**Kick-off: palletizing robot for cartons**

Integrators who build packing lines for small plants keep asking us for a floor-standing six-axis palletizing robot, complete with pedestal and vacuum gripper. Today their customers stack cartons by hand over two shifts. We plan 300 a year in the middle of the market: cost matters, but a robot that stops the line costs the customer more.

**Work**
- 20 kg at the tool face, gripper included. Cartons weigh up to 14 kg, with tops from 700 x 300 mm.
- Reach all of a 1,200 x 800 mm pallet whose long side stands 600 mm from the robot's turning axis, up to a stack height of 1.5 m.
- Serve a conveyor and two pallets: at least 270° of turn.
- Tip cartons of up to 5 kg and 300 mm height onto a side, in any direction.
- Six cartons a minute, placed to within 0.5 mm each time.
- If power or shop air fails, the carton must not drop at once.

**Site**
- Feet inside a 700 mm square, on M16 floor anchors.
- At most 400 kg complete. A forklift with tines of 80 x 35 mm must be able to move it.
- 220 V three-phase, 5.6 kW at most; air at 5 to 7 bar.
- Dusty board: IP40 for the body, IP54 for the wrist. Electrics to IEC 60204-1.
- Our existing tools must fit: 70 mm face, eight M6 on a 60 mm circle, 32 mm pilot, two 6 mm dowels on 44 mm.

**Our shop**
We are machine builders with our own machining and sheet-metal work, and we buy in motors and reducers. No tool that needs thousands of parts a year to pay for itself. Two fitters with a hoist and hand tools assemble each robot, and the customer's own fitter must be able to service it.

**Design reasoning**

**What the pallet and the carton ask**

The far pallet corner lies √(1,400² + 600²) = 1,523 mm from the turning axis. With the stack at 1.5 m, the wrist centre is 289 mm above the cups: 164 to the tool face and 125 of gripper. The nearest bottom carton has its centre at 750 mm. These two places set the links, the stretched arm sets the torques, and a hard stop sets the grip.

**1. Link lengths from the two extreme places**

The shoulder (J2) sits 170 mm ahead of the turning axis and 895 mm above the floor, on a 400 mm pedestal. The far corner then asks √(1,353² + 894²) = 1,622 mm from J2 to the wrist. An upper arm of 730 and a forearm of 1,020, set 100 above the elbow axis, give 730 + 1,025 = 1,755 mm. Folded to J3's limit, the arm brings the wrist within about 430 mm of J2. The nearest bottom carton, with its top at 350 mm, needs 634.

Equal links of 878 would span the same, but would carry the J3 drive 148 mm farther out.

**2. J3's drive at the elbow, with no parallel link or balancer**

A parallel link would bring J3's motor and reducer (19.7 kg) down to the shoulder. It saves 19.7 x 9.81 x 0.73 = 141 N m at J2, a tenth of that drive's rating, and costs rods and bearings. By the estimate below, J2 can carry the load directly, so the link loses.

**3. Six drives, each matched to its load**

Output is motor torque x ratio x efficiency.

| Axis | Gives, rated | Needs |
|---|---|---|
| J1 | 7.2 x 98 x 0.8 = 560 N m | turns the stretched arm, about 220 kg m² (estimate), at 2.5 rad/s² |
| J2 | 14 x 121 x 0.85 = 1,440 N m | about 1,360 N m of weight, arm level (estimate) |
| J3 | 7.2 x 121 x 0.85 = 740 N m | about 560 N m (estimate) |
| J4 | 1.27 x 65.4 x 0.8 = 66 N m | 43 N m, carton tipped sideways |
| J5 | 63 N m, the reducer's limit | (5 + 5) kg x 9.81 x 0.44 m = 43 N m, carton and gripper |
| J6 | 63 N m, the reducer's limit | little while the carton is centred |

J1 to J4 use cycloidal reducers, whose main bearings also carry the links. J5 and J6 use size 25 strain wave units, which are short and have their own crossed roller bearings.

J1's main bearing is the tightest part. It allows 2,450 N m of tilt in work, and the controller holds J2 to 1,600 to 2,000 N m to stay just below that.

**4. Hollow axes where the cables turn**

J1's motor stands 132 mm off the axis and drives a 36:96 gear pair. That leaves the centre free for a fixed tube of 52 mm bore. Seven leads rise through it, and 1.4 m of free length takes the twist: 155° / 1.4 = 110° a metre. J4 is hollow in the same way, with a sleeve of 23 mm bore. A motor on either axis would push the cables outside, where they can snag.

From the turret, a conduit runs up inside the upper arm to the elbow. The vacuum hose and its switch cable stay outside in a bow and a self-retracting spiral, so they can be changed without opening the arm.

**5. A one-sided upper arm**

The arm bolts to the J2 and J3 reducers from one side, through open recesses. A fork around both joints would need a second bearing at each and would trap the elbow. The price is twist, so the arm is a hollow box with walls of 10 to 12 mm. Steel plates 5 mm thick under the screw heads keep them from sinking into the aluminium.

**6. Wrist motors at the wrist**

Shafts through the forearm would need nested tubes and bevel gears. Two 1.5 kg motors near the wrist cost J2 at most 3 x 9.81 x 1.75 = 52 N m. J5's motor lies across the fork and drives through a belt, tensioned by a slotted plate that slides 2 mm each way. J6's motor is in line with the tool.

**7. Stops for a runaway**

At full speed J2 brings about 570 J and J1 about 410 J. A 40 x 40 mm polyurethane buffer takes 600 J over 24 mm. That is too little for J2: at the rear stop the stretched arm's weight adds 1,360 x sin 65° x 24/176 = 168 J, which makes 738 J, and a drive that stays on adds more. J2 needs larger buffers or a lower top speed. The buffers sit on steel blocks that lean on milled shoulders, so the screws don't take the blow in shear. A buffer is renewed after a hit at speed. J3 to J6 have software limits only, so J3 still needs a hard stop or a safety-rated limit against a runaway. With the upper arm upright and J3 at its lower limit, an inner cup can touch a fork pocket, so the controller also keeps the gripper out of the space round the base.

**8. A grip that holds in a hard stop**

Eight 60 mm cups at 95 N would hold 760 N. At 7 m/s² and a friction of 0.5, a 14 kg carton asks 14 x (9.81 + 7/0.5) = 333 N. An emergency stop at 16 m/s² asks 585 N. That would be a factor of 1.3, where porous board asks about 2, and a carton could be thrown. So the gripper has 14 cups, which hold 14 x 95 = 1,330 N and make it about 1 kg heavier. Four stand outside each cross bar and three inside. The inner cups have tees that pass the vacuum on to outer ones, so a manifold with eight outlets is enough. With the carton that is 5 + 14 = 19 of the 20 kg, so the gripper is to be weighed. The cups spread over 596 x 270 mm, inside the smallest carton.

The ejector's valve is open at rest, so vacuum continues without power. A 10 l receiver at the cabinet covers lost air: a fall of 1.7 bar gives 17 l, or 10 s at 100 l/min.

**9. Processes for 300 a year**

- Base and turret: cored grey iron sand castings. They are stiff, and their weight doesn't load J2.
- Arm, elbow, forearm, fork and wrist: cored sand castings in A356, with draft, and 3 mm of stock on most machined faces. Patterns pay at this volume; die-casting tools don't.
- Pedestal: S235 tube and laser-cut plate, welded, with the top milled afterwards.
- Plates, hatch and valve box: laser-cut sheet, bent where needed.
- Gears: 16MnCr5, hobbed and case hardened. Seal sleeves: C45 with ground tracks.
- J3 motor hood: ABS drawn over a simple tool.

Pilots centre the main joints and diamond pins clock them, so a link can be replaced without shimming.

**Bought in**

Servo motors with brakes and absolute encoders, reducers, belt and pulleys, bearings, seals, buffers, connectors, conduit, valve, ejector, cups and screws. The control cabinet, with the drivers, the 24 V supply and the air receiver, is a separate unit.

**Assembly, from the floor up**

1. Weld, mill and paint the pedestal.
2. Join turret, J1 reducer, base and cable tube on the bench; bolt the column to the pedestal.
3. Add the J1 motor, the J2 drive and its stops, then the upper arm.
4. Build the elbow with its J3 and J4 drives; screw it to the arm.
5. Build forearm, fork and wrist; join them to the J4 flange.
6. Pull the harness through and plug it in, fill with grease, fit the valve box and gripper, and set the zeros with pin gauges.

**Service without dismantling the arm**

- The J4 motor leaves through the elbow's rear window with the forearm in place.
- The connector plate draws out 200 mm with its cable clip.
- One encoder battery holds the counts while the other is changed.

**Check against the brief**

- 20 kg at the tool: not shown yet. J2's estimated load leaves only 6% in hand when stretched level (1,360 of 1,440 N m). J1's main bearing has 2% (2,410 of 2,450 N m, an estimate), and only while the controller keeps its limits. The links must be weighed and both sums redone before release; if one fails, J2's motor or J1's reducer must grow. With all 20 kg tipped sideways, the load's centre must stay within about 130 mm of the tool face.
- Cartons of 14 kg, tops from 700 x 300: to be tested. In the worst stop the 14 cups have a factor of 1,330 / 585 = 2.3, but the sum leaves out leaky board and the tilt of tall cartons.
- Pallet and stack: met; 1,622 of 1,755 mm at the far corner, and 634 against the folded arm's 430 at the nearest carton.
- Turn: met, 310° against 270°.
- Tipping 5 kg: met, with 14 cups 43 N m of J5's 63 and J4's 66.
- Six a minute: to be tested. A half turn averaging 60°/s takes 3 s, which leaves 4 s of each cycle for lifting and setting down.
- Placing to 0.5 mm: to be tested.
- Power or air failure: to be tested. From 5 bar of shop air the receiver falls to 5 - 1.7 = 3.3 bar in 10 s, so the vacuum fades but doesn't end at once. Setting the carton down at 7 m/s² asks 333 N, a quarter of what 14 cups hold at full vacuum; the test must show what they still hold at 3.3 bar.
- Feet: met, 620 mm square inside 700, with holes for M16 anchors.
- Mass: open, without the separate cabinet. The budget is 230 + 75 + 5 = 310 kg of the 400 allowed, but a rough sum of links, pedestal and gripper comes nearer 355 kg, so the first robot must be weighed.
- Forklift: the tines fit; the pockets are 112 x 72 mm inside, 100 wide between screw heads and wall. Balance on the tines is to be tested, with the arm folded.
- 220 V, 5.6 kW: to be tested. The motors' ratings add up to 7.1 kW, but they don't all peak together. The power over a cycle must be worked out, and capped by the controller if it is too high.
- Air at 5 to 7 bar: to be tested at 5 bar, where each cup must still hold its 95 N.
- IP40 for the body: to be tested. Gaps of 1.5 mm beside the valve box's tray would let in the 1 mm test wire, so the tray stands only 0.3 mm from the lid's walls. Its upper edges are bevelled to clear the lid's bends. With the lid pushed to one side, the widest gap is 0.8 mm. IP54 for the wrist: to be tested.
- IEC 60204-1: to be tested. Base and turret have their own earth screws, so no J1 bearing carries the bond.
- Existing tools: met, with a 70 mm face, eight M6 on 60 mm, a 32 mm pilot and two 6 mm pins on 44 mm, one of them a diamond pin.
- Assembly by two fitters, and service by the customer's own: to be tested on the first robot.
- Two-shift work: the life of reducers, bearings, belt and twisting cables has still to be worked out.
- Cost: not costed; this needs prices for castings and bought parts before release.

design.py (build123d, millimetres) builds the pieces and their assembly, and ends with product, the parts list, where each made piece names the folder of its shop programs. Its other words: bodies: what moves as one, the first standing still; joins: how the copies of a body hold; joints: a tree, each at 0 in the pose drawn; couples: gears, screws, belts and cables; cables: drawn only; order: each copy with the way it comes from, and how far; show: about six seconds of the product at work; stands: false if it is held, hung or bolted down; mounted: what a wall, door or bench holds; yearly: how many are made in a year; spec: the ratings, loads, sizes and flows of such a product; drives: what moves each axis; tools: tool points with their payload. Part 1 of 5:

FILE: design.py
"""Six-axis palletizing robot, 20 kg, on its pedestal, with a vacuum gripper for cartons."""

import math
from bisect import bisect
from collections import defaultdict, namedtuple
from functools import cache
from itertools import accumulate

from build123d import *


# Links
STAND_H = 400  # floor to mounting face
SHOULDER_X, SHOULDER_Z = 170, 495  # J2 from J1 and from the mounting face
ARM_L = 730  # J2 to J3
ROLL_Z = 100  # J3 to the J4 line
FORE_L = 1020  # J3 to the wrist centre
FLANGE_X = 164  # wrist centre to the tool face

BASE_TURN = -65
DIP = 33
GRIP_TURN = -39

# Ranges from each axis' zero
J1_RANGE, J2_BACK, J2_FORWARD, J3_DOWN, J3_UP, J4_RANGE, J5_RANGE, J6_RANGE = 155, 65, 140, 75, 110, 180, 115, 360

# Shop practice
STOCK = 3  # machining stock on castings
DRAFT = 1.5
LEAD = 0.8  # lead-in chamfer of pilots and seats
PLAY = 0.04  # comes off a pilot's diameter
BEARING_GRIP, DOWEL_GRIP = 0.02, 0.01  # a ground journal (m5) and a dowel (m6) are this much over their size
DIAMOND_GRIP = 0.02  # a diamond pin's shank (p6) is this much over its size, and never loose in an H7 hole
DIAMOND_LAND, DIAMOND_FLANK = 1 / 6, 30  # of a diamond pin's head: the width of a land, in diameters, and the flanks' angle
EDGE_BREAK = 0.5  # chamfer on a plate's open edges
FLOAT = 0.5  # end float of a support bearing's outer ring
PITCH = {3: 0.5, 4: 0.7, 5: 0.8, 6: 1, 8: 1.25, 10: 1.5, 12: 1.75, 16: 2}
TAP_DRILL = {3: 2.5, 4: 3.3, 5: 4.2, 6: 5, 8: 6.8, 10: 8.5, 12: 10.2, 16: 14}
CLEAR = {3: 3.4, 4: 4.5, 5: 5.5, 6: 6.6, 8: 9, 10: 11, 12: 13.5}
SPOT = {3: 6.5, 4: 8, 5: 10, 6: 11, 8: 14.5, 10: 18, 12: 20}
HEAD = {3: 5.5, 4: 7, 5: 8.5, 6: 10, 8: 13, 10: 16, 12: 18, 16: 24}  # ISO 4762
WASHER = {4: (9, 4.3, 0.8), 5: (10, 5.3, 1), 6: (12, 6.4, 1.6), 8: (16, 8.4, 1.6), 10: (20, 10.5, 2), 16: (30, 17, 3)}  # ISO 7089
SPRING_WASHER = (9.9, 6.7, 1.6)  # DIN 7980 M6, pressed flat
CLINCH = {4: (5.4, 7.9, 2), 6: (8.75, 11, 4)}  # self-clinching nuts: hole, body, height
HEX_KEY = {3: 2.5, 4: 3, 5: 4, 6: 5, 8: 6, 10: 8, 12: 10, 16: 14}


def ring(d, count, start=0):
    """Places on a bolt circle."""
    return [polar(d / 2, start + 360 * k / count) for k in range(count)]


def polar(r, angle, centre=(0, 0)):
    return centre[0] + r * math.cos(math.radians(angle)), centre[1] + r * math.sin(math.radians(angle))


def groups(d, count, step, start):
    """Three groups of places on a bolt circle, one over each post of a reducer's carrier."""
    return [polar(d / 2, start + 120 * g + step * (k - (count - 1) / 2)) for g in range(3) for k in range(count)]


def corners(a, b, centre=(0, 0)):
    return [(centre[0] + u * a / 2, centre[1] + v * b / 2) for u, v in ((1, 1), (-1, 1), (-1, -1), (1, -1))]


def flip(places):
    """The same places, seen from the other side."""
    return [(u, -v) for u, v in places]


def near(y, x=0, z=0):
    """A face that looks toward -y; its first axis points up."""
    return Plane((x, y, z), x_dir=(0, 0, 1), z_dir=(0, -1, 0))


def far(y, x=0, z=0):
    return Plane((x, y, z), x_dir=(0, 0, 1), z_dir=(0, 1, 0))


def front(x, y=0, z=0):
    return Plane((x, y, z), x_dir=(0, 0, 1), z_dir=(1, 0, 0))


def rear(x, y=0, z=0):
    return Plane((x, y, z), x_dir=(0, 0, 1), z_dir=(-1, 0, 0))


def top(z, x=0, y=0):
    return Plane((x, y, z), x_dir=(1, 0, 0), z_dir=(0, 0, 1))


def under(z, x=0, y=0):
    return Plane((x, y, z), x_dir=(1, 0, 0), z_dir=(0, 0, -1))


def radial(angle, r, z):
    return Plane((*polar(r, angle), z), x_dir=(0, 0, 1), z_dir=(*polar(1, angle), 0))


def along(face, v):
    """The same face, moved along its second axis."""
    return Plane(face.origin + face.y_dir * v, face.x_dir, face.z_dir)


CENTRE = [(0, 0)]
Bolts = namedtuple("Bolts", "m length places")
Dowels = namedtuple("Dowels", "d length held places")  # held: the length that is pressed in

# Rubber-lined clips, DIN 3016: bore, width, band with liner, both legs, bore to screw, and the screw's size
Clip = namedtuple("Clip", "d width wall legs screw m")
HARNESS_CLIP, HOSE_CLIP, SUPPLY_CLIP = Clip(35, 15, 2.8, 2.2, 27, 6), Clip(13, 12, 2.3, 1.8, 13.5, 5), Clip(7.5, 12, 2.3, 1.8, 12.5, 5)
TIE_W, TIE_T, TIE_HEAD = 4.8, 1.3, (8, 5.6)  # cable ties

# Servo motors with brake, absolute encoder and shaft seal; cord: what the O-ring under the flange lies round; plug: the power plug, or none on flying leads
Motor = namedtuple("Motor", "square pilot pilot_h pcd m flange shaft shaft_l key key_l end_m stator brake encoder cord plug")
J1_MOTOR = Motor(130, 110, 5, 145, 8, 12, 22, 57, 6, 32, 8, 135, 45, 35, 118, 23)
J2_MOTOR = J1_MOTOR._replace(stator=170, plug=40)
J3_MOTOR = Motor(110, 95, 5, 130, 8, 12, 19, 55, 6, 32, 6, 143, 42, 30, 98, 23)
WRIST_MOTOR = Motor(60, 50, 3, 70, 5, 8, 14, 30, 5, 16, 5, 72, 27, 20, 50, None)
SHAFT_SHOULDER = 1  # the shaft's shoulder stands this far beyond the pilot

# Cycloidal reducers: z = 0 is the case's seat, the output looks up
Cycloid = namedtuple("Cycloid", "od flange sunk nose spigot spigot_l out out_z bore ratio")
J1_GEAR = Cycloid(250, 45, 21, 45, 199, 8, 180, 54, 70, 36.75)
J2_GEAR = Cycloid(280, 25, 0, 42, 232, 45, 204, 50, 44, 121)
J3_GEAR = Cycloid(240, 20, 0, 37, 202, 35, 176, 45, 38, 121)
J4_GEAR = Cycloid(190, 46, 10, 46, 150, 6, 130, 52, 34, 36.57)
J1_CASE = Bolts(10, 40, ring(233, 16, 11.25))
J1_OUT = Bolts(12, 40, ring(150, 12, 15))
J2_CASE = Bolts(12, 45, ring(254, 12, 15))
J2_OUTER, J2_INNER = Bolts(10, 50, groups(182, 6, 13, 60)), Bolts(12, 50, groups(140, 2, 21, 60))
J3_CASE = Bolts(10, 40, ring(222, 12, 15))
J3_OUTER, J3_INNER = Bolts(8, 45, groups(156, 6, 12.5, 0)), Bolts(10, 50, groups(122, 2, 24, 0))
J4_CASE = Bolts(8, 100, ring(170, 12)[1:])  # the motor stands where the twelfth would
J4_OUT = Bolts(8, 25, ring(104, 12, 15))
J1_DOWEL, J2_DOWEL, J3_DOWEL, J4_DOWEL = Dowels(10, 24, 12, [(75, 0)]), Dowels(10, 24, 12, [(80, 0)]), Dowels(10, 24, 12, [(-70, 0)]), Dowels(6, 16, 8, [(42, 0)])  # diamond pins, which clock each link to its carrier

# Strain wave units, size 25: z = 0 is the flange's lower face
WAVE_OD, WAVE_FLANGE, WAVE_BODY, WAVE_DEPTH, WAVE_TOP = 115, 9, 90, 27.5, 18
WAVE_OUT, WAVE_OUT_Z, WAVE_IN, WAVE_IN_Z, WAVE_BORE, WAVE_RATIO = 76, 24, 42, 33.5, 29, 80
WAVE_CASE, WAVE_OUTPUT, WAVE_INPUT = ring(102, 12, 15), ring(57, 12, 15), ring(35.5, 6, 30)

# Pedestal
STAND_W, STAND_PLATE, STAND_R, STAND_TUBE, STAND_WALL = 520, 18, 10, 60, 4
STAND_SKIM = 2  # comes off the top plate after welding
STAND_LEGS, STAND_LOW_RAIL = 450, 110  # between the legs' centres; height of the lower rails
STAND_FOOT, STAND_FOOT_T, FOOT_OUT, ANCHOR_D, ANCHOR_AT = 130, 15, 20, 18, 40  # an anchor stands before each outer face of a leg
SUPPLY_SCREW = (ANCHOR_AT, ANCHOR_AT)  # any foot can take the air hose's clip

# Base
FOOT_W, FOOT_T, FOOT_R, FOOT_SEAT, FOOT_HOLE, FOOT_SPOT = 400, 22, 35, 20, 20, 34
FOOT_BOLTS = Bolts(16, 40, corners(350, 350))
DOWEL_D, DOWEL_L, DOWEL_VENT, DOWELS = 10, 24, 3, corners(250, 370)
FOOT_PIN = Dowels(DOWEL_D, DOWEL_L, DOWEL_L / 2, DOWELS[2:3])  # the diamond pin across from the pedestal's round dowel
BASE_H, BASE_R, BELL_R, BELL_Z, BASE_WALL = 172, 123, 178, 135, 9
BASE_SEAT, BASE_CEILING, BASE_HOLE = 168, 149, 100
PORT_X, PORT_W, PORT_H, PORT_LEDGE = -290, 150, 140, 44  # connector box
PORT_Z, PORT_WINDOW, PORT_PLATE, PORT_T = 88, (60, 104), (84, 130), 5
PORT_BOLTS, PORT_WALL = Bolts(5, 16, corners(71, 116) + [(35.5, 0), (-35.5, 0)]), 16
Inlet = namedtuple("Inlet", "y shell flange bolts key")
POWER_INLET, SIGNAL_INLET = Inlet(21, 48, 56, 45, 0), Inlet(-31, 32, 40, 31, 120)  # neither takes the other's plug
HATCH_X, HATCH_Z, HATCH_WINDOW, HATCH_PLATE, HATCH_T = -246, 143, (52, 92), (76, 116), 3  # battery hatch
HATCH_BOLTS, HATCH_THREAD = Bolts(5, 10, corners(64, 104)), 8.5
BOARD, BOARD_T, BOARD_R, BOARD_HOLES, BOARD_GAP, BOARD_PLUG = (46, 86), 1.6, 2, corners(38, 78), 8, (0, 38)
CELL_X, CELL_Y, CELL_PEGS, PEG_D = 10, 24, [(6, -2.75), (-6, -49.25)], 2.65  # plus pins and pegs of two AA holders
TOOLING_D, BASE_TOOLING, TURRET_TOOLING = 8.5, ring(116, 4), [(126, 62), (-96, 88)]  # holes that hold the castings on the mill
BASE_PAD_X, BASE_PAD = -174, (54, 96)  # carries the J1 stop
POCKET, POCKET_L, POCKET_WALL, POCKET_Y, POCKET_Z = (80, 120), 150, 4, 150, 94  # fork pockets
POCKET_BOLTS, POCKET_RIB, POCKET_ACCESS = Bolts(10, 20, corners(44, 110)), 22, 22  # each pocket is screwed to two ribs, through holes in its outer wall
SHELF_Y, SHELF_Z, SHELF_T, SHELF_RELIEF, HARNESS_X = (-36, 8), 61, 5, 5, -172  # the harness clip stands on a shelf of the connector plate, and comes out with it
ROOF_Z, ROOF_SPOT = 132, 44  # seat of the earth lug under the connector box's roof
EARTH_IN, EARTH_OUT, EARTH_SPOT, EARTH_BOLT, EARTH_THREAD = (-133, 40), (-178, 125), 18, Bolts(6, 16, CENTRE), 14.5  # earth screws under that roof and on the foot
DRAIN_ANGLE, DRAIN_R, DRAIN_Z, DRAIN_D, DRAIN_LAND, DRAIN_THREAD = 120, 64, 158, 8, 10, 12  # old grease leaves J1 through the carrier and the base's rim

# Stops: the controller brakes before them. At full speed, reach and load J2 brings 570 J and J1 410 J, which a buffer takes over 24 mm with 60 and 50 kN;
# the cast lugs, and the shoulders that the blocks lean on, bear that, and the buffer is renewed
BUFFER_D, BUFFER_H, BUFFER_STUD = 40, 40, 15
STOP_GAP, STOP_SEAT = 1, 8  # degrees between the end of a range and its buffer; height of a block's shoulder
STOP_R, STOP_BLOCK, STOP_SPOT, STOP_BOLTS = 176, (44, 40, 40), 25, Bolts(8, 45, [(13.5, -10), (-13.5, -10)])
STOP_PAD, STOP_PAD_BACK, STOP_CUTTER, STOP_RUN_OUT = (54, 66), -88, 20, 4
ARM_STOPS, ARM_STOP_Y, ARM_STOP_RIB = (24, -9), -126, 36  # the faces of the upper arm's lug, from its centre line toward the rear; a rib crosses the hollow under it
BASE_BLOCK, BASE_BLOCK_SPOT, BASE_BLOCK_BOLTS, BASE_BUFFER_Z = (56, 32, 48), 28, Bolts(10, 50, [(17.5, 0), (-17.5, 0)]), 29  # a buffer on each side
NOSE_LUG_X, NOSE_LUG_Z, DECK_FACE_X, DECK_FACE_Y = (150, 212), 176, 138, 40

# Turret
DECK_Z, DECK_TOP, DECK_R = 222, 305, 132
J1_PINION_SLEEVE, J4_PINION_SLEEVE, BACKLASH = 40, 26, 0.05  # backlash in modules
J1_MOTOR_Z, J1_BOSS_R, NOSE_X, NOSE_R, NOSE_TOP = 345, 84, 164, 55, 262
J1_MODULE, J1_PINION, J1_WHEEL, J1_FACE, J1_MESH_Z = 2, 36, 96, 20, 256
J1_MOTOR_X = -J1_MODULE * (J1_PINION + J1_WHEEL) / 2
J1_HUB_D, J1_HUB_Z, J1_HUB_PILOT, J1_HUB_BOLTS = 124, 252, 72, Bolts(6, 16, ring(106, 6))
J1_BEARING, J1_BEARING_Z, J1_SEAL, J1_SEAL_Z = (80, 100, 10), 281, (60, 80, 8), 293
CHAMBER_R, CHAMBER_TOP, PINION_ROOM = 106, 280, 96
ENTRY_Z, ENTRY_POSTS, ENTRY_SPOT, POST_H, ENTRY_T, ENTRY_D = 302, [(30, 50), (-30, 50)], 14, 10, 3, 63  # the plate that grips the harness over the tube
TUBE_D, TUBE_BORE, TUBE_TOP, TUBE_FLANGE, TUBE_BOLTS = 60, 52, 310, (95, 6), Bolts(5, 16, ring(85, 4))
WEB_Y, WEB_BACK, WEB_T, WEB_HEEL, WEB_PAD_Y = -118, -75, 11, (-101, 335), -121
NECK_X, NECK_Z, NECK_BACK, NECK_WINDOW, NECK_WINDOW_AT = (46, 196), 420, 2, (56, 56), (-52, 348)  # a closed box; its core is held through a window in the rear wall
RING_R, RING_LIP_R, RING_Y = 156, 150, -150
J2_SEAT_Y, J2_MOTOR_Y, J2_MOTOR_WALL, J3_MOTOR_WALL = -115, 5, 26, 27
ZERO_LUGS, ZERO_R, ZERO_D = (50, -101), 168, 6  # from upright toward the rear; at a zero of J2, a gauge pin goes through one of them into the arm's lug
TURRET_GLAND, TURRET_GLAND_TURN = (-36, 356), -30
TURRET_EARTH = (J1_MOTOR_X + 75, 0)  # earth screw on the J1 motor's boss
CONDUIT_D, CONDUIT_BORE = 42.5, 36  # corrugated conduit NW 36
GLAND_W, GLAND_T, GLAND_L, GLAND_PAD, GLAND_BOLTS = 58, 6, 30, 60, Bolts(5, 16, corners(45, 45))  # its flanged glands
PLUG_M, PLUG_PITCH, PLUG_L = 10, 1, 8  # DIN 906 grease plugs
CORD, CORD_SQUEEZE, CORD_OUT, CORD_GROOVE = 2, 0.45, 2.5, 2.6  # O-rings lie this far outside a pilot

# Upper arm
ARM_FOOT_R, ARM_HEAD_R, ARM_WAIST_R = 135, 118, 3200
ARM_OUT_Y, ARM_PART_Y, ARM_IN_Y, ARM_HUB_Y, ARM_FLOOR_Y, ARM_RIM_Y = -262, -192, -164, -160, -195, -210
ARM_EDGE, ARM_WALL, ARM_WINDOW = 26, 10, 90
RECESS_R = (114, 100)
RIM_FALL = ((-42, -108), (22, 84))  # where the rim sinks, from each axis
SADDLE_Z, SADDLE_SPAN, SADDLE_T, SADDLE_W, SADDLE_H = (142, 604), 68, 2, 20, 44
CONDUIT_Y, CONDUIT_TIE_Z = -231, 65
HUB_PILOT, ARM_SPOT_Y, FLOOR_RIM = 5, -192, 9
PRESSURE_T = 5  # a steel plate under each group of screws spreads their load to 90 MPa on the aluminium
SHOULDER_PLATE, ELBOW_PLATE = (56, 103, 40), (48, 89, 39)  # inner and outer radius, half the angle
ARM_LUG, ARM_LUG_Y = (28, 12), (-204, -178)  # on the arm's head, for the zero of J3

# Elbow housing: x along the forearm from J3
ELBOW_W, ELBOW_TOP, ELBOW_REAR, ELBOW_FRONT, ELBOW_WALL, ELBOW_EDGE = 204, 245, 25, 250, 8, 16
ELBOW_BROW, ELBOW_CHIN, DRUM_R, DRUM_BORE_R = (214, 196), (209, -39), 112, 108
J3_RING_R, J3_SEAT_Y, J3_MOTOR_Y, J3_RIM_Y, J3_RIM_R = 133, -120, 18, 106, 117
J3_MOTOR_TURN, J3_LEAD_R, J3_LEAD_D = 45, 78, 30
J3_VENT, J3_VENT_SPOT, J3_VENT_WALL = rear(-111, -77), 16, 21  # lets the air out while J3 is filled through the arm
J4_SEAT_X, J4_BOSS_R, J4_WALL_X, J4_OPENING, J4_NOTCH = 245, 103, 219, 124, (88, 68)
ELBOW_GLAND = (80, 193)
REAR_Z, REAR_COVER, REAR_WINDOW, REAR_DEPTH = 191, (108, 172), (76, 136), 46
REAR_BOLTS = Bolts(5, 16, corners(91, 150))
PAD_X, PAD_Z, PAD_BOLTS = 111, 250, Bolts(8, 12, corners(110, 80))
COVER_WALL, COVER_FLANGE = 4, 7
HOOD_H, HOOD_W, HOOD_R, HOOD_T, HOOD_BOLTS, HOOD_THREAD = 142, 184, 72, 3, Bolts(5, 16, ring(216, 4)), 14.5  # J3 motor cover
VALVE_BOX, BOX_T, BOX_RETURN, BOX_GAP = (192, 150, 118), 2, 22, 0.3  # the gap beside the tray keeps out a 1 mm wire, even with the lid pushed aside
LID_BOLTS, LID_HOLE = Bolts(4, 8, corners(166, 110)), 5
VALVE_Y, VALVE_BOLTS, BOX_PORT_Z, BOX_AIR_Z, PORT_PLAY = 19, Bolts(4, 40, [(-22, 0), (22, 0)]), 58, 20, 0.2
Gland = namedtuple("Gland", "m line across height thread nut")  # line: the cable or hose that it grips
CABLE_GLAND, HOSE_GLAND, GLAND_PITCH, GLAND_NUT_T = Gland(12, 6, 15, 17, 8, 17), Gland(16, 8, 19, 23, 8, 22), 1.5, 5
REAR_GLAND = (-26, 0)
SPLITTER, SPLITTER_BOLTS, SPLITTER_PLUG_L = (64, 56, 38), GLAND_BOLTS._replace(length=25), 24  # the elbow's junction block, inside the conduit gland and on its screws
SPLITTER_PLUGS = [((-19, 0), 20), ((20, 15), 15), ((20, -15), 15)]  # J4 power, J4 encoder and gripper, with their diameters

# J4 drive
J4_MODULE, J4_PINION, J4_WHEEL, J4_FACE, J4_MESH_X = 1, 38, 68, 12, 268
J4_MOTOR_Z = J4_MODULE * (J4_PINION + J4_WHEEL) / 2
CASE_L, CASE_WALL = 45, 19
CASE_BOLTS, CASE_SEAT, CASE_DOWEL = Bolts(5, 25, [polar(85, 105), polar(85, -105)]), 14, Dowels(6, 16, 8, [polar(85, 165)])  # keep the gear case on the elbow without the reducer
J4_HUB_D, J4_HUB_PILOT, J4_HUB_BOLTS = 60, 38, Bolts(4, 16, ring(50, 6))
J4_BEARING, J4_SEAL = (35, 47, 7), (28, 40, 7)
SLEEVE_D, SLEEVE_BORE, SLEEVE_END, SLEEVE_FLANGE, SLEEVE_BOLTS = 28, 23, 236, (58, 4), Bolts(4, 12, ring(48, 4))
ROLL_X, ROLL_T, ROLL_PILOT, ROLL_BORE, ROLL_SEAT, ROLL_SPOT = 337, 28, 5, 66, 12.5, 17

# Forearm and fork
ROOT_X, ROOT_D, ROOT_PILOT, ROOT_SEAT, ROOT_POCKET = ROLL_X + ROLL_T, 186, 128, 18, 24
ROOT_BOLTS, ROOT_DOWEL = Bolts(10, 40, ring(160, 6)), Dowels(6, 16, 8, [(0, 80)])
NECK_END, NECK_D, NECK_T, NECK_BORE, NECK_PILOT = 690, 120, 16, 52, 96
NECK_BOLTS, NECK_DOWEL = Bolts(8, 40, ring(72, 8, 22.5)), Dowels(6, 16, 8, [(36, 0)])
NECK_SEAT, NECK_RELIEF = 6, 0.5  # the forearm's pilot bears on the floor of the fork's seat, where the screws are, and its shoulder stands clear
FORE_WALL = 7
FORE_SKIN = [(93, 12), (79, 43), (68, 81), (62, 132), (56.5, 237), (55, 293), (60, 317)]  # radius, distance from the root
FORK_ROWS = [(NECK_END - 5, -60, 60, -60, 60, 2), (704, -62, 62, -61, 61, 2), (736, -90, 90, -68, 68, 2.8), (772, -124, 124, -75, 75, 4.5),
             (815, -133, 133, -78, 78, 6), (900, -133, 133, -78, 78, 6), (FORE_L + 78, -133, 133, -78, 78, 6)]
FORK_R, FORK_SIDE, CHEEK_Y, CHEEK_SEAT, GAP_X = 78, 114, 61, 70, FORE_L - 110
BAY_X, BAY_Y, LEDGE_Z = 712, 98, 34
COVER_TAIL, COVER_R, COVER_H, CHEEK_POCKET = 835, (60, 72), 29, (47, 59)
GASKET_T, GASKET_GAP = 1, WASHER[4][2]  # a washer in each of its holes lets the gasket be squeezed by a fifth and no more
COVER_BOLTS = [(0, FORE_L + 66), (0, COVER_TAIL - 54), (55, 855), (-55, 855), (64, 995), (-64, 995)]  # height, distance along the forearm
BELT_PITCH, BELT_TEETH, BELT_W, PULLEY_TEETH, PULLEY_L, BELT_Y = 5, 85, 8, 24, 19.5, 130.5  # HTD 5M
J5_MOTOR_X = FORE_L - BELT_PITCH * (BELT_TEETH - PULLEY_TEETH) / 2
LEDGE_Y, MOTOR_PLATE, MOTOR_PLATE_T, PLATE_SLOTS, LEDGE_THREAD = 106, (94, 66), 5, corners(78, 32), 11.5
JUNCTION_W, JUNCTION_H, JUNCTION_PITCH, JUNCTION_EAR = 44, 26, 17, 4  # the wrist's connector block, two rows of plugs
WRIST_BLOCK_X, WRIST_BLOCK_Y, WRIST_COLUMNS, WRIST_BLOCK_BOLTS, WRIST_BLOCK_PAD = 932, 71, 4, Bolts(4, 12, [(40, 0), (-40, 0)]), (94, 48)  # the plugs of J5 and J6, under the near cover

# Wrist body and J6
WRIST_R, WRIST_Y, WRIST_FRONT, WRIST_WALL, WRIST_INNER, WRIST_BOSS = 72, 58, 80, 8, 43, 92
WRIST_ROWS = [(-WRIST_R, -56, 56, -72, 72, 5), (14, -56, 56, -71, 71, 5), (50, -57, 57, -64, 64, 3.4), (WRIST_FRONT + 5, -58, 58, -58, 58, 2.1)]
WRIST_WINDOW, WRIST_ACCESS, WRIST_PILOT = 65, 68, 3
WRIST_NOTCH = (28, 12)  # in the window's near side, for the roots of the J6 motor's leads
J5_BEARING, TRUNNION_D, TRUNNION_T, TRUNNION_BORE, TRUNNION_BOLTS = (60, 78, 10), 88, 8, 46, Bolts(4, 12, ring(78, 6))
J6_SEAT_X, J6_D, J6_PILOT, J6_FLOOR = 128, 116, 100, 98
J6_PILOT_H, J6_RELIEF = 4, 0.3  # the housing bears on the floor of its seat, where the screws are, and its shoulder stands clear
J6_BOLTS, J6_DOWEL = Bolts(5, 25, corners(76, 24) + corners(24, 76)[2:]), Dowels(6, 16, 8, [(40, 0)])
TOOL_T, TOOL_SEAT, TOOL_PILOT_H, TOOL_SKIRT_H = 15, 10.5, 6, 11
TOOL_D, TOOL_SKIRT, TOOL_PILOT, TOOL_HOLES, TOOL_DOWELS = 70, 84, 32, ring(60, 8), ring(44, 2)
TOOL_BOLTS = Bolts(4, 16, [p for k, p in enumerate(WAVE_OUTPUT) if k % 3 != 1])

# Gripper: z = 0 is the tool face
BAR, BAR_L, FRAME_W, BAR_CORE = 30, 460, 260, 6.8  # slot 8 profile
SLOT_W, SLOT_LIP, SLOT_ROOM, SLOT_DEEP = 8.2, 2.2, 16.5, 9
GRIP_PLATE, GRIP_T = (120, FRAME_W), 10
GRIP_WINDOW, GRIP_WINDOW_Y = (70, 48), 72  # keeps the gripper near 5 kg
GRIP_BOLTS = corners(90, FRAME_W - BAR)
GRIP_DOWEL = 6  # the tool flange's round dowel and its diamond pin stand this far into the plate
TOOL_PIN = Dowels(6, 16, 16 - GRIP_DOWEL, TOOL_DOWELS[1:])
CUP_X, CUP_YS, CUP_D, STEM_M, STEM_L = 268, (-105, -35, 35, 105), 60, 14, 62
BRACKET_Y, BRACKET_T, BRACKET_HOLES = 70, 4, 40  # a bracket carries two cups
INNER_X, INNER_YS, INNER_HOLES = 162, (-70, 0, 70), 30  # three more cups inside each cross bar, on a bracket of their own
MANIFOLD, MANIFOLD_Y, MANIFOLD_BOLTS = (64, 52, 18), -70, Bolts(4, 25, [(-14, 0), (14, 0)])
GRIP_CLIP_Y, BAR_TIES = -123, (-185, -95, 95, 185)  # the twin line's clip before the manifold; the ties on the near long bar
CLIP_X = 860  # hose clip on the fork

# Zeros of J1 and J3 to J6: a reamed hole on each side of the joint, where a gauge with two pins enters only at the zero
MARK_D, MARK_DEPTH, J4_MARK, J6_MARK = 4, 6, 15, 22.5
ZERO_MARKS = {"Base": far(BASE_R, z=BASE_H - 9), "Turret": far(DECK_R, z=DECK_Z + 10),
              "Upper arm": top(ARM_L + ARM_HEAD_R + ARM_LUG[1], y=ARM_PART_Y + 5), "Elbow housing": top(J3_RING_R - 1, y=RING_Y + 8),
              "Gear case": radial(J4_MARK, J4_GEAR.od / 2, CASE_L - 6), "Roll flange": radial(J4_MARK, ROOT_D / 2, 10),
              "Wrist fork": top(FORK_R, FORE_L, CHEEK_Y + 9), "Wrist body": top(WRIST_R, y=24),
              "J6 housing": radial(J6_MARK, J6_D / 2, 46), "Tool flange": radial(J6_MARK, TOOL_SKIRT / 2, 7)}

UP, DOWN = (Align.CENTER, Align.CENTER, Align.MIN), (Align.CENTER, Align.CENTER, Align.MAX)


# Features that many pieces share

def sink(on, places, d, depth, above=0):
    """Flat-bottomed holes into a face; above clears what stands over it."""
    with Locations(on.offset(above)):
        with Locations(*places):
            Cylinder(d / 2, depth + above, align=DOWN, mode=Mode.SUBTRACT)


def boss(on, places, d, height):
    with Locations(on):
        with Locations(*places):
            Cylinder(d / 2, height, align=UP)


def tapped(on, places, m, depth):
    """Blind threads, drilled three pitches deeper."""
    sink(on, places, m, depth)
    sink(on, places, TAP_DRILL[m], depth + 3 * PITCH[m])


def dowel_holes(on, places, d, depth, wall):
    """Blind, so that a dowel can't drop out, with a hole for the air."""
    sink(on, places, d, depth + 1)
    with Locations(on.offset(-depth - 1)):
        with Locations(*places):
            CounterSinkHole(DOWEL_VENT / 2, d / 2 - 0.1, wall - depth - 1, 118)


def dowel_seats(on, dowels, depth=0):
    """Reamed, and one deeper than the dowel goes: as far as it is held, if no depth is given."""
    sink(on, dowels.places, dowels.d, (depth or dowels.held) + 1)


def proud(dowels):
    return dowels.length - dowels.held


def flipped_dowels(dowels):
    return dowels._replace(places=flip(dowels.places))


def zero_mark(piece):
    sink(ZERO_MARKS[piece], CENTRE, MARK_D, MARK_DEPTH, above=2)


def turned(profile, on=Plane.XY, mode=Mode.ADD, round_by=None):
    """Revolves a profile of (radius, height) about the face's normal; round_by gives corners their radii."""
    with BuildSketch() as half:
        Polygon(*profile, align=None)
        for corner, radius in (round_by or {}).items():
            fillet(half.vertices().sort_by_distance((*profile[corner], 0))[0], radius)
    revolve(Plane(on.origin, on.x_dir, -on.y_dir) * half.sketch, Axis(on.origin, on.z_dir), mode=mode)


def seat(on, d, depth, lead=LEAD):
    """A pilot bore with its lead-in."""
    turned([(0, 0), (d / 2 + lead, 0), (d / 2, -lead), (d / 2, -depth), (0, -depth)], on, Mode.SUBTRACT)


def cord_groove(on, pilot):
    r, half, depth = pilot / 2 + CORD_OUT, CORD_GROOVE / 2, CORD - CORD_SQUEEZE
    turned([(r - half, 0), (r + half, 0), (r + half, -depth), (r - half, -depth)], on, Mode.SUBTRACT)


def faced(on, size, height=12):
    """Takes the stock off a face: a circle or a rectangle."""
    with Locations(on):
        if isinstance(size, tuple):
            Box(*size, height, align=UP, mode=Mode.SUBTRACT)
        else:
            Cylinder(size / 2, height, align=UP, mode=Mode.SUBTRACT)


def blend(builder, radius):
    """Rounds the corners where the last feature meets the rest."""
    fillet(builder.edges(Select.NEW), radius)


def block(on, size, height, radius, mode=Mode.ADD, draft=0):
    """A rounded rectangle that rises from a face."""
    with BuildSketch() as outline:
        RectangleRounded(*size, radius)
    extrude(on * outline.sketch, height, dir=on.z_dir, taper=draft, mode=mode)


def slab(outline, on, height, edge=0, draft=DRAFT):
    """A drafted body that rises from the parting, with its far edge rounded."""
    with BuildPart() as part:
        extrude(on * outline, height, dir=on.z_dir, taper=draft)
        if edge:
            fillet(part.faces().sort_by(Axis(on.origin, on.z_dir))[-1].edges(), edge)
    return part.part


def leaning(parting, size, reach):
    """A box about a parting, whose four sides lean in by the draft both ways."""
    with BuildSketch() as outline:
        Rectangle(*size)
    return slab(outline.sketch, parting, reach) + slab(outline.sketch, Plane(parting.origin, parting.x_dir, -parting.z_dir), reach)


def pad(on, size, back, stock=5):
    """A pad with stock on its face, cast across a parting along the face's first axis; size is a diameter or (length, width, corner radius)."""
    length, reach = (size[0], size[1] / 2 + 1) if isinstance(size, tuple) else (size + 20, size / 2 + 1)
    with BuildPart() as part:
        add(leaning(Plane(on.origin + on.z_dir * (stock - back - 10) / 2, on.x_dir, on.y_dir), (length, back + stock + 10), reach))
        with BuildSketch(on.offset(-back)):
            RectangleRounded(length + 1, *size[1:]) if isinstance(size, tuple) else Circle(size / 2)
        extrude(amount=back + stock + 1, mode=Mode.INTERSECT)
    return part.part


def hull(*circles):
    """The outline round circles (x, y, radius), given anticlockwise."""
    ways = []
    for (x0, y0, r0), (x1, y1, r1) in zip(circles, circles[1:] + circles[:1]):
        ways.append(math.degrees(math.atan2(y1 - y0, x1 - x0) - math.acos((r0 - r1) / math.hypot(x1 - x0, y1 - y0))))
    with BuildSketch() as outline:
        with BuildLine():
            for k, (x, y, r) in enumerate(circles):
                after = circles[(k + 1) % len(circles)]
                if r:
                    CenterArc((x, y), r, ways[k - 1], (ways[k] - ways[k - 1]) % 360)
                Line(polar(r, ways[k], (x, y)), polar(after[2], ways[k], after[:2]))
        make_face()
    return outline.sketch


def side(y, way=-1):
    """A face for side outlines in (x, z) that rise toward -y; toward +y they are mirrored first."""
    return Plane((0, y, 0), x_dir=(-way, 0, 0), z_dir=(0, way, 0))


def flipped(outline):
    return outline.mirror(Plane.YZ)


def section(x, y0, y1, z0, z1, n, slope):
    """A full oval across x: n = 2 is an ellipse, 6 nearly square; both halves lean in from z = 0 by the draft."""
    half, edges = (y1 - y0) / 2, []
    for high in (z1, z0):
        lean = min(slope * abs(high), 0.6 * half)
        turns = [k * math.pi / 400 for k in range(401)]
        rise = [abs(math.sin(t)) ** (2 / n) if 0 < k < 400 else 0 for k, t in enumerate(turns)]
        fine = [Vector(x, (half - lean * r) * math.copysign(abs(math.cos(t)) ** (2 / n), math.cos(t)), high * r) for t, r in zip(turns, rise)]
        run = [0, *accumulate((b - a).length for a, b in zip(fine, fine[1:]))]
        spots = [(bisect(run, s := run[-1] * k / 12) - 1, s) for k in range(1, 12)]
        points = [fine[0], *(fine[i] + (fine[i + 1] - fine[i]) * ((s - run[i]) / (run[i + 1] - run[i])) for i, s in spots), fine[-1]]
        ways = [Vector(0, -lean, way * high).normalized() * (run[-1] / 12) for way in (1, -1)]
        edges.append(Edge.make_spline(points, ways, parameters=list(range(13)), scale=False))
    return Wire(edges)


def barrel(row, depth):
    """Rows that close an end as a barrel about y."""
    x, y0, y1, z0, z1, n = row
    return [(x + depth * (1 - math.sqrt(1 - f * f)), y0, y1, z0 * f, z1 * f, n) for f in (0.04, 0.12, 0.2, 0.3, 0.4, 0.5, 0.6, 0.7, 0.8, 0.87, 0.93, 0.97, 0.99, 1)]


def even(rows):
    """Rows at even steps, on curves that pass through the given ones and never overshoot them."""
    steps = [math.hypot(b[0] - a[0], max(abs(v - u) for u, v in zip(a[1:5], b[1:5]))) for a, b in zip(rows, rows[1:])]
    rates = [[(v - u) / h for u, v in zip(a, b)] for a, b, h in zip(rows, rows[1:], steps)]
    slopes = [rates[0], *([2 * p * q / (p + q) if p * q > 0 else 0 for p, q in zip(a, b)] for a, b in zip(rates, rates[1:])), rates[-1]]
    out, count = [], min(max(round(sum(steps) / 15), 20), 40)
    for i in range(count):
        s, k = i * sum(steps) / (count - 1), 0
        while k < len(steps) - 1 and s > steps[k]:
            s, k = s - steps[k], k + 1
        t, h = s / steps[k], steps[k]
        out.append([(1 + 2 * t) * (1 - t) ** 2 * a + t * (1 - t) ** 2 * h * p + t * t * (3 - 2 * t) * b + t * t * (t - 1) * h * q for a, b, p, q in zip(rows[k], rows[k + 1], slopes[k], slopes[k + 1])])
    return out


def lofted(rows, wall=0, start=0, end=0):
    """A smooth body along x through rows (x, y0, y1, z0, z1, n); start and end close it as barrels. With wall: the room inside."""
    if wall:
        slope = lambda k, i: (rows[min(k + 1, len(rows) - 1)][i] - rows[max(k - 1, 0)][i]) / (rows[min(k + 1, len(rows) - 1)][0] - rows[max(k - 1, 0)][0])
        rows = [(r[0], *(r[i] + wall * math.hypot(1, slope(k, i)) * (1 if i % 2 else -1) for i in range(1, 5)), r[5]) for k, r in enumerate(rows)]
    if start:
        rows = barrel((rows[0][0] + wall, *rows[0][1:]), start - wall) + rows[1:]
    if end:
        rows = rows[:-1] + barrel((rows[-1][0] - wall, *rows[-1][1:]), wall - end)[::-1]
    rows = even(rows)
    pairs = [(rows[max(k - 1, 0)], rows[min(k + 1, len(rows) - 1)]) for k in range(len(rows))]
    steep = [min(math.hypot(1, abs(b[2] - a[2]) / (b[0] - a[0])), 4) for a, b in pairs]
    return Solid.make_loft([section(*r, math.tan(math.radians(DRAFT)) * s) for r, s in zip(rows, steep)])


def motor_holes(motor):
    return ring(motor.pcd, 4, 45)


def motor_seat(on, motor, depth, lead=LEAD):
    """Pilot bore and four threads for a servo motor's flange."""
    seat(on, motor.pilot, depth, lead)
    tapped(on, motor_holes(motor), motor.m, 2 * motor.m)


def stop_place(reach, way):
    """Where a stop block stands round J2 so that a face of the lug at the angle reach is just short of its buffer; way is the sense of the lug's travel."""
    touch = reach + way * STOP_GAP
    return Rot(0, 0, touch) * Pos(STOP_R, way * (BUFFER_H + STOP_BLOCK[1] / 2)) * Rot(0, 0, 0 if way > 0 else 180)


def sector(inner, outer, start, end, radius):
    """Part of a ring, between two angles, with rounded corners."""
    with BuildSketch() as outline:
        with BuildLine():
            arcs = [CenterArc((0, 0), r, start, end - start) for r in (inner, outer)]
            for k in (0, 1):
                Line(arcs[0] @ k, arcs[1] @ k)
        make_face()
        fillet(outline.vertices(), radius)
    return outline.sketch


J2_STOPS = [stop_place(ARM_STOPS[0] + J2_BACK, 1), stop_place(ARM_STOPS[1] - J2_FORWARD, -1)]
J1_STOP, BASE_SLOT = top(BASE_H - STOP_SEAT, BASE_PAD_X), (BASE_BLOCK[0] + 24, BASE_BLOCK[1] + 0.2)


# Base

@cache
def base_shape():
    """The base as it leaves the sand, without its hollow."""
    with BuildSketch() as foot:
        RectangleRounded(FOOT_W, FOOT_W, FOOT_R)
    with BuildSketch() as port:
        with Locations((PORT_X - 7, 0)):
            RectangleRounded(-PORT_X - 60, PORT_W + 8, 14, align=(Align.MIN, Align.CENTER))
    with BuildPart() as base:
        with BuildSketch(Plane.XZ):
            with BuildLine():
                waist = Line((BASE_R + 1, BELL_Z), (BASE_R, BASE_H + STOCK))
                flare = TangentArc(waist @ 0, (BELL_R, FOOT_T - 1), tangent=-(waist % 0))
                Polyline(flare @ 1, (BELL_R, -STOCK), (0, -STOCK), (0, BASE_H + STOCK), waist @ 1)
            make_face()
        revolve(axis=Axis.Z)
        add(slab(port.sketch, top(-STOCK), PORT_H + STOCK, 8))
        blend(base, 6)
        add(slab(foot.sketch, top(-STOCK), FOOT_T + STOCK, 4))
        block(top(PORT_H - 1, HATCH_X), (HATCH_PLATE[0] + 4, HATCH_PLATE[1] + 4), HATCH_Z + STOCK - PORT_H + 1, 10, draft=DRAFT)
        block(top(PORT_H - 1, BASE_PAD_X + 15), (BASE_PAD[0] + 34, BASE_PAD[1]), BASE_H + STOCK - PORT_H + 1, 10, draft=DRAFT)
        blend(base, 3)
        for x in {x for _, x in POCKET_BOLTS.places}:
            for way in (1, -1):
                block(top(FOOT_T - 1, x, way * (POCKET_Y - 22)), (POCKET_RIB + 6, 56), POCKET_Z + POCKET[0] / 2 - FOOT_T - 4, 5, draft=DRAFT)
        blend(base, 3)
    return base.part


@cache
def base_room():
    with BuildPart() as room:
        with BuildSketch(Plane.XZ):
            with BuildLine():
                waist = Line((BASE_R - BASE_WALL, BELL_Z - 5), (BASE_R - BASE_WALL - 4, BASE_CEILING - 2))
                flare = RadiusArc(waist @ 0, (BELL_R - BASE_WALL - 3, FOOT_T - 5), -150)
                Polyline(flare @ 1, (BELL_R - BASE_WALL - 2, -STOCK), (0, -STOCK), (0, BASE_H + STOCK), (BASE_HOLE / 2, BASE_H + STOCK), (BASE_HOLE / 2, BASE_CEILING - 2), waist @ 1)
            make_face()
        revolve(axis=Axis.Z)
        block(rear(-80, z=PORT_H / 2), (PORT_H - 2 * BASE_WALL - 2, PORT_W - 2 * BASE_WALL), -PORT_X - 80 - PORT_WALL, 12)
        fillet(room.faces().sort_by(Axis.X)[0].edges(), 5)
        block(rear(PORT_X + 20, z=PORT_Z), PORT_WINDOW, 30, 8)
        block(top(PORT_H - 20, HATCH_X), HATCH_WINDOW, HATCH_Z + STOCK - PORT_H + 20, 6)
    return room.part


ROOF_EARTH = under(ROOF_Z, *EARTH_IN)
POCKET_SEATS = [far(POCKET_Y, z=POCKET_Z), near(-POCKET_Y, z=POCKET_Z)]
DRAIN = polar(DRAIN_R, DRAIN_ANGLE)
DRAIN_IN, DRAIN_OUT, DRAIN_L = top(BASE_SEAT, *DRAIN), radial(DRAIN_ANGLE, BASE_R, DRAIN_Z), BASE_R - DRAIN_R + DRAIN_D / 2 + 2


def make_base():
    with BuildPart() as base:
        add(base_shape())
        add(base_room(), mode=Mode.SUBTRACT)
        faced(under(0), (700, 500))
        faced(top(BASE_H), 460)
        faced(top(HATCH_Z, HATCH_X), (HATCH_PLATE[0] + 6, HATCH_PLATE[1] + 6))
        faced(rear(PORT_X, z=PORT_LEDGE + 60), (120, 200))
        seat(top(BASE_H), J1_GEAR.out, BASE_H - BASE_SEAT)
        sink(top(BASE_SEAT), J1_OUT.places, CLEAR[J1_OUT.m], 30)
        sink(under(BASE_CEILING), J1_OUT.places, SPOT[J1_OUT.m], 0, above=5)
        sink(top(BASE_SEAT), BASE_TOOLING, TOOLING_D, 30)
        sink(top(FOOT_SEAT), FOOT_BOLTS.places, FOOT_SPOT, 0, above=5)
        sink(top(FOOT_SEAT), FOOT_BOLTS.places, FOOT_HOLE, FOOT_SEAT)
        sink(top(FOOT_T), DOWELS, DOWEL_D, FOOT_T)
        block(J1_STOP, BASE_SLOT, STOP_SEAT, 6, Mode.SUBTRACT)
        tapped(J1_STOP, BASE_BLOCK_BOLTS.places, BASE_BLOCK_BOLTS.m, 25)
        for face in POCKET_SEATS:
            faced(face, (POCKET[0] + 4, POCKET_L))
            tapped(face, POCKET_BOLTS.places, POCKET_BOLTS.m, 18)
        dowel_seats(top(BASE_SEAT), J1_DOWEL)
        sink(DRAIN_IN, CENTRE, DRAIN_D, BASE_SEAT - DRAIN_Z)
        cord_groove(DRAIN_IN, DRAIN_LAND)
        sink(DRAIN_OUT, CENTRE, PLUG_M - PLUG_PITCH, DRAIN_L)
        sink(DRAIN_OUT, CENTRE, PLUG_M, DRAIN_THREAD, above=2)
        tapped(top(HATCH_Z, HATCH_X), HATCH_BOLTS.places, HATCH_BOLTS.m, HATCH_THREAD)
        sink(rear(PORT_X, z=PORT_Z), PORT_BOLTS.places, PORT_BOLTS.m, PORT_WALL + 2)
        sink(ROOF_EARTH, CENTRE, ROOF_SPOT, 0, above=12)
        tapped(ROOF_EARTH, CENTRE, EARTH_BOLT.m, EARTH_THREAD)
        sink(top(FOOT_SEAT), [EARTH_OUT], EARTH_SPOT, 0, above=5)
        tapped(top(FOOT_SEAT), [EARTH_OUT], EARTH_BOLT.m, EARTH_THREAD)
        zero_mark("Base")
    return base.part


# Turret

def shoulder(face, y):
    return face(y, SHOULDER_X, SHOULDER_Z)


def web_outline(inset=0):
    heel, r = WEB_HEEL, 20
    return hull((heel[0] + r, NOSE_TOP + r, r - inset), (NECK_X[1] + 4 - r, NOSE_TOP + r - 12, r - inset), (SHOULDER_X, SHOULDER_Z, RING_R - inset), (heel[0] + r, heel[1] - 8, r - inset))


STOP_SEATS = [Plane(shoulder(near, WEB_PAD_Y).location * stand) for stand in J2_STOPS]
TURRET_GLAND_SEAT = Plane(near(WEB_PAD_Y, *TURRET_GLAND).location * Rot(0, 0, TURRET_GLAND_TURN))
RING_BACK_Y, TURRET_PLUGS = -32, [(100, 0), (0, 100)]  # J2 vent and filler, beside the motor
DECK_PLUGS = [polar(88, 70), polar(88, 110)]  # J1 vent and filler; the drain is in the base
J1_BEARING_TOP = J1_BEARING_Z + J1_BEARING[2] + FLOAT


def nose_lug():
    """A wedge whose faces stand square to the base's buffers when they meet."""
    angle, gap = math.radians(180 - J1_RANGE - STOP_GAP), BASE_BLOCK[1] / 2 + BUFFER_H
    flank = lambda x, r: x * math.tan(angle) - (gap + r) / math.cos(angle)
    tail, front_x = NOSE_LUG_X[0] + 6, NOSE_LUG_X[1] - 6
    with BuildPart() as lug:
        outline = hull((tail, 0, flank(tail, 0) * math.cos(angle)), *((front_x, way * flank(front_x, 5), 5) for way in (-1, 1)))
        extrude(top(NOSE_LUG_Z - STOCK) * outline, DECK_Z - NOSE_LUG_Z + STOCK, dir=(0, 0, 1))
        add(leaning(near(0, front_x - 45, NOSE_LUG_Z - STOCK + 50), (100, 100), 40), mode=Mode.INTERSECT)
    return lug.part


def neck_face(y, way):
    return (far if way > 0 else near)(y, sum(NECK_X) / 2, (NOSE_TOP - 10 + NECK_Z) / 2)


NECK, NECK_EDGE, NECK_COVE = (NECK_Z - NOSE_TOP + 10, NECK_X[1] - NECK_X[0]), 10, 10


def deck_outline(inset=0):
    return hull((0, 0, DECK_R - inset), (J1_MOTOR_X, 0, J1_BOSS_R + 1 - inset))


def nose_outline(inset=0):
    cheeks = [(NOSE_X + 20, way * 22, NOSE_R - 21 - inset) for way in (-1, 1)]
    return hull((0, 0, DECK_R - 8 - inset), cheeks[0], (NOSE_X, 0, NOSE_R - inset), cheeks[1])


def neck_cove(z, ground):
    """The blend round the back of the neck, where it stands on a level of the turret."""
    foot = top(z - 1.5, sum(NECK_X) / 2, NECK_BACK - 50)
    with BuildPart() as cove:
        block(foot.offset(-2), (NECK[1] + 40, 140), 2, 5)
        block(foot, (NECK[1] - 0.6, 99.4), NECK_COVE + 2, NECK_EDGE)
        fillet(cove.faces().filter_by(Plane.XY).sort_by(Axis.Z)[1].inner_wires().edges(), NECK_COVE)
        block(foot.offset(-2), (NECK[1] - 12, 88), NECK_COVE + 4, NECK_EDGE - 2, Mode.SUBTRACT)
        extrude(top(z - 10) * ground, 20 + NECK_COVE, dir=(0, 0, 1), mode=Mode.INTERSECT)
        split(bisect_by=far(-36))
    return cove.part

@cache
def turret_shape():
    with BuildPart() as deck:
        extrude(top(DECK_Z - 6) * deck_outline(), DECK_TOP - DECK_Z + 20)
        with BuildSketch(Plane.YZ):
            Polygon((-140, DECK_Z - 2), (0, DECK_Z - 5.5), (140, DECK_Z - 2), (140, DECK_TOP - 3.5), (0, DECK_TOP), (-140, DECK_TOP - 3.5), align=None)
        extrude(amount=300, both=True, mode=Mode.INTERSECT)
        fillet([e for e in deck.edges() if e.bounding_box().min.Z > DECK_TOP - 5 and e.bounding_box().size.Y > 1], 12)
    with BuildPart() as nose:
        extrude(top(DECK_Z - 6) * nose_outline(), NOSE_TOP - DECK_Z + 10)
        with BuildSketch(Plane.YZ):
            Polygon((-140, DECK_Z - 2), (0, DECK_Z - 5.5), (140, DECK_Z - 2), (140, NOSE_TOP - 3.5), (0, NOSE_TOP), (-140, NOSE_TOP - 3.5), align=None)
        extrude(amount=300, both=True, mode=Mode.INTERSECT)
        fillet([e for e in nose.edges() if e.bounding_box().min.Z > NOSE_TOP - 5 and e.bounding_box().size.Y > 1], 8)
        add(nose_lug())
        blend(nose, 4)
    with BuildPart() as web:
        add(slab(web_outline(), side(WEB_BACK), WEB_BACK - WEB_Y, 10))
        extrude(side(WEB_BACK) * web_outline(WEB_T), WEB_BACK - WEB_Y - WEB_T, mode=Mode.SUBTRACT)
        fillet(web.faces().filter_by(Plane.XZ).sort_by(Axis.Y)[1].edges(), 5)
        block(TURRET_GLAND_SEAT.offset(-5), (GLAND_PAD + 1,) * 2, 5 + STOCK, 8, draft=DRAFT)
        blend(web, 2)
    with BuildPart() as neck:
        block(neck_face(WEB_Y + WEB_T - 1, 1), NECK, NECK_BACK - WEB_Y - WEB_T + 1, 16)
        fillet(neck.faces().sort_by(Axis.Y)[-1].edges(), NECK_EDGE)
        block(neck_face(WEB_Y + WEB_T, 1), [size - 2 * WEB_T for size in NECK], NECK_BACK - WEB_Y - 2 * WEB_T, 8, Mode.SUBTRACT)
        block(rear(NECK_X[0] + WEB_T + 1, *NECK_WINDOW_AT), NECK_WINDOW, WEB_T + 2, 20, Mode.SUBTRACT)
    with BuildPart() as turret:
        add([deck.part, nose.part, web.part, neck.part])
        add(neck_cove(NOSE_TOP, nose_outline(5)))
        add(neck_cove(DECK_TOP, deck_outline(8)))
        add(pad(top(J1_MOTOR_Z, J1_MOTOR_X), 2 * J1_BOSS_R, J1_MOTOR_Z - DECK_TOP + 16))
        # the J2 ring: lip, flange seat, gear room and motor boss
        turned([(0, RING_Y - STOCK), (RING_LIP_R - 1, RING_Y - STOCK), (RING_LIP_R, WEB_Y + 1), (RING_LIP_R, -94), (136, -82), (124, -80), (122, RING_BACK_Y),
                (86, RING_BACK_Y), (85, J2_MOTOR_Y + STOCK), (0, J2_MOTOR_Y + STOCK)], shoulder(far, 0), round_by={3: 8, 5: 5, 6: 14, 7: 6})
        for face in STOP_SEATS:
            block(along(face, (STOP_PAD[1] - STOP_BLOCK[1]) / 2 - 1).offset(WEB_PAD_Y - STOP_PAD_BACK), STOP_PAD, STOP_PAD_BACK - WEB_PAD_Y + STOP_SEAT, 6, draft=DRAFT)
        for angle in ZERO_LUGS:
            with BuildSketch() as lug:
                with Locations(Rot(0, 0, angle) * Pos(ZERO_R - 12, 0)):
                    RectangleRounded(48, 28, 6)
            add(slab(lug.sketch, shoulder(near, WEB_BACK), 30))
            blend(turret, 2.5)
        # the J2 reducer's room draws with the pattern
        turned([(0, -160), (J2_GEAR.od / 2 - 1, -160), (J2_GEAR.od / 2 - 2, J2_SEAT_Y - STOCK), (J2_GEAR.spigot / 2 - STOCK, J2_SEAT_Y - STOCK), (J2_GEAR.spigot / 2 - 5, -44), (76, -43), (72, -20),
                (J2_MOTOR.pilot / 2 - STOCK, -18), (J2_MOTOR.pilot / 2 - 4, 0), (J2_MOTOR.pilot / 2 - STOCK, 20), (0, 20)], shoulder(far, 0), Mode.SUBTRACT, {5: 6, 6: 6, 7: 5})
    return turret.part


@cache
def turret_room():
    """The J1 gear chamber."""
    with BuildPart() as room:
        spigot, seal = J1_GEAR.spigot / 2 - STOCK, TUBE_D / 2 + 4
        turned([(0, DECK_Z - 8), (spigot, DECK_Z - 8), (spigot, DECK_Z + 7), (CHAMBER_R - 3, DECK_Z + 7), (CHAMBER_R - 3, J1_MESH_Z - 4), (CHAMBER_R + 10, J1_MESH_Z), (CHAMBER_R + 10, DECK_TOP - 16),
                (66, DECK_TOP - 16), (60, CHAMBER_TOP - STOCK), (seal, CHAMBER_TOP - STOCK), (seal, DECK_TOP + 2), (0, DECK_TOP + 2)], round_by={5: 5, 6: 6})
        turned([(0, J1_MESH_Z - 5), (PINION_ROOM / 2 + 18, J1_MESH_Z - 5), (PINION_ROOM / 2 + 18, J1_MOTOR_Z - 58), (PINION_ROOM / 2, J1_MOTOR_Z - 30), (PINION_ROOM / 2, J1_MOTOR_Z + 8), (0, J1_MOTOR_Z + 8)],
               top(0, J1_MOTOR_X), round_by={1: 6})
    return room.part


def make_turret():
    with BuildPart() as turret:
        add(turret_shape())
        add(turret_room(), mode=Mode.SUBTRACT)
        # J1 reducer, centre gear bearing and seal, from below
        faced(under(DECK_Z, DECK_FACE_X - 200), (400, 300))
        for way in (1, -1):
            faced(under(DECK_Z, NOSE_X, way * (DECK_FACE_Y + 50)), (150, 100))
        faced(under(NOSE_LUG_Z, NOSE_X), 150)
        seat(under(DECK_Z), J1_GEAR.spigot, 10)
        tapped(under(DECK_Z), J1_CASE.places, J1_CASE.m, 20)
        faced(under(CHAMBER_TOP), 128, 5)
        seat(under(CHAMBER_TOP), J1_BEARING[1], J1_BEARING_TOP - CHAMBER_TOP)
        seat(under(J1_BEARING_TOP), J1_SEAL[1], J1_SEAL_Z + J1_SEAL[2] - J1_BEARING_TOP)
        # J1 motor, plugs and the posts of the entry plate
        faced(top(J1_MOTOR_Z, J1_MOTOR_X), 2 * J1_BOSS_R + 1)
        motor_seat(top(J1_MOTOR_Z, J1_MOTOR_X), J1_MOTOR, J1_MOTOR.pilot_h + 1)
        cord_groove(top(J1_MOTOR_Z, J1_MOTOR_X), J1_MOTOR.cord)
        tapped(top(J1_MOTOR_Z), [TURRET_EARTH], EARTH_BOLT.m, EARTH_THREAD)
        sink(top(DECK_TOP), DECK_PLUGS, PLUG_M, 18)
        sink(top(DECK_TOP), TURRET_TOOLING, TOOLING_D, DECK_TOP - DECK_Z)
        sink(top(ENTRY_Z), ENTRY_POSTS, ENTRY_SPOT, 0, above=4)
        tapped(top(ENTRY_Z), ENTRY_POSTS, 5, 9)
        zero_mark("Turret")
        # J2 reducer, stops and conduit gland
        faced(shoulder(near, RING_Y), 2 * RING_LIP_R + 2)
        sink(shoulder(near, RING_Y), CENTRE, J2_GEAR.od + 4, J2_SEAT_Y - RING_Y)
        seat(shoulder(near, J2_SEAT_Y), J2_GEAR.spigot, J2_GEAR.spigot_l + 2)
        tapped(shoulder(near, J2_SEAT_Y), J2_CASE.places, J2_CASE.m, 23)
        for face in STOP_SEATS:
            block(along(face, -STOP_RUN_OUT / 2), (STOP_BLOCK[0] + STOP_CUTTER, STOP_BLOCK[1] + STOP_RUN_OUT), STOP_SEAT + 1, STOP_CUTTER / 2, Mode.SUBTRACT)
            tapped(face, STOP_BOLTS.places, STOP_BOLTS.m, 22)
        sink(shoulder(near, WEB_BACK - 30), [polar(ZERO_R, angle) for angle in ZERO_LUGS], ZERO_D, 30)
        faced(TURRET_GLAND_SEAT, (GLAND_PAD + 4,) * 2, STOCK + 1)
        sink(TURRET_GLAND_SEAT, CENTRE, CONDUIT_BORE, 17)
        sink(TURRET_GLAND_SEAT, GLAND_BOLTS.places, GLAND_BOLTS.m, WEB_Y + WEB_T - WEB_PAD_Y)
        # J2 motor
        faced(shoulder(far, J2_MOTOR_Y), 176)
        motor_seat(shoulder(far, J2_MOTOR_Y), J2_MOTOR, J2_MOTOR_WALL)
        cord_groove(shoulder(far, J2_MOTOR_Y), J2_MOTOR.cord)
        sink(shoulder(far, RING_BACK_Y), TURRET_PLUGS, PLUG_M, 30, above=1)
    return turret.part


# Upper arm: origin on J2, z toward J3

def arm_outline(inset=0):
    """Two heads joined by hollow arcs."""
    to_foot, to_head = ARM_WAIST_R + ARM_FOOT_R, ARM_WAIST_R + ARM_HEAD_R
    z = (to_foot**2 - to_head**2 + ARM_L**2) / (2 * ARM_L)
    x = math.sqrt(to_foot**2 - z**2)
    low, high = math.degrees(math.atan2(z, x)), math.degrees(math.atan2(z - ARM_L, x))
    with BuildSketch() as outline:
        with BuildLine():
            foot = CenterArc((0, 0), ARM_FOOT_R - inset, 180 - low, 180 + 2 * low)
            head = CenterArc((0, ARM_L), ARM_HEAD_R - inset, high, 180 - 2 * high)
            RadiusArc(foot @ 1, head @ 0, ARM_WAIST_R + inset)
            RadiusArc(head @ 1, foot @ 0, ARM_WAIST_R + inset)
        make_face()
    return outline.sketch


ARM_HUBS = [(0, J2_GEAR, RECESS_R[0], (J2_OUTER, J2_INNER)), (ARM_L, J3_GEAR, RECESS_R[1], (J3_OUTER, J3_INNER))]
ARM_DOWELS = (J2_DOWEL, J3_DOWEL)
ARM_ZERO = far(ARM_STOP_Y, z=ZERO_R)
SADDLE_HOLES = [(z, way * SADDLE_SPAN / 2) for z in SADDLE_Z for way in (1, -1)]
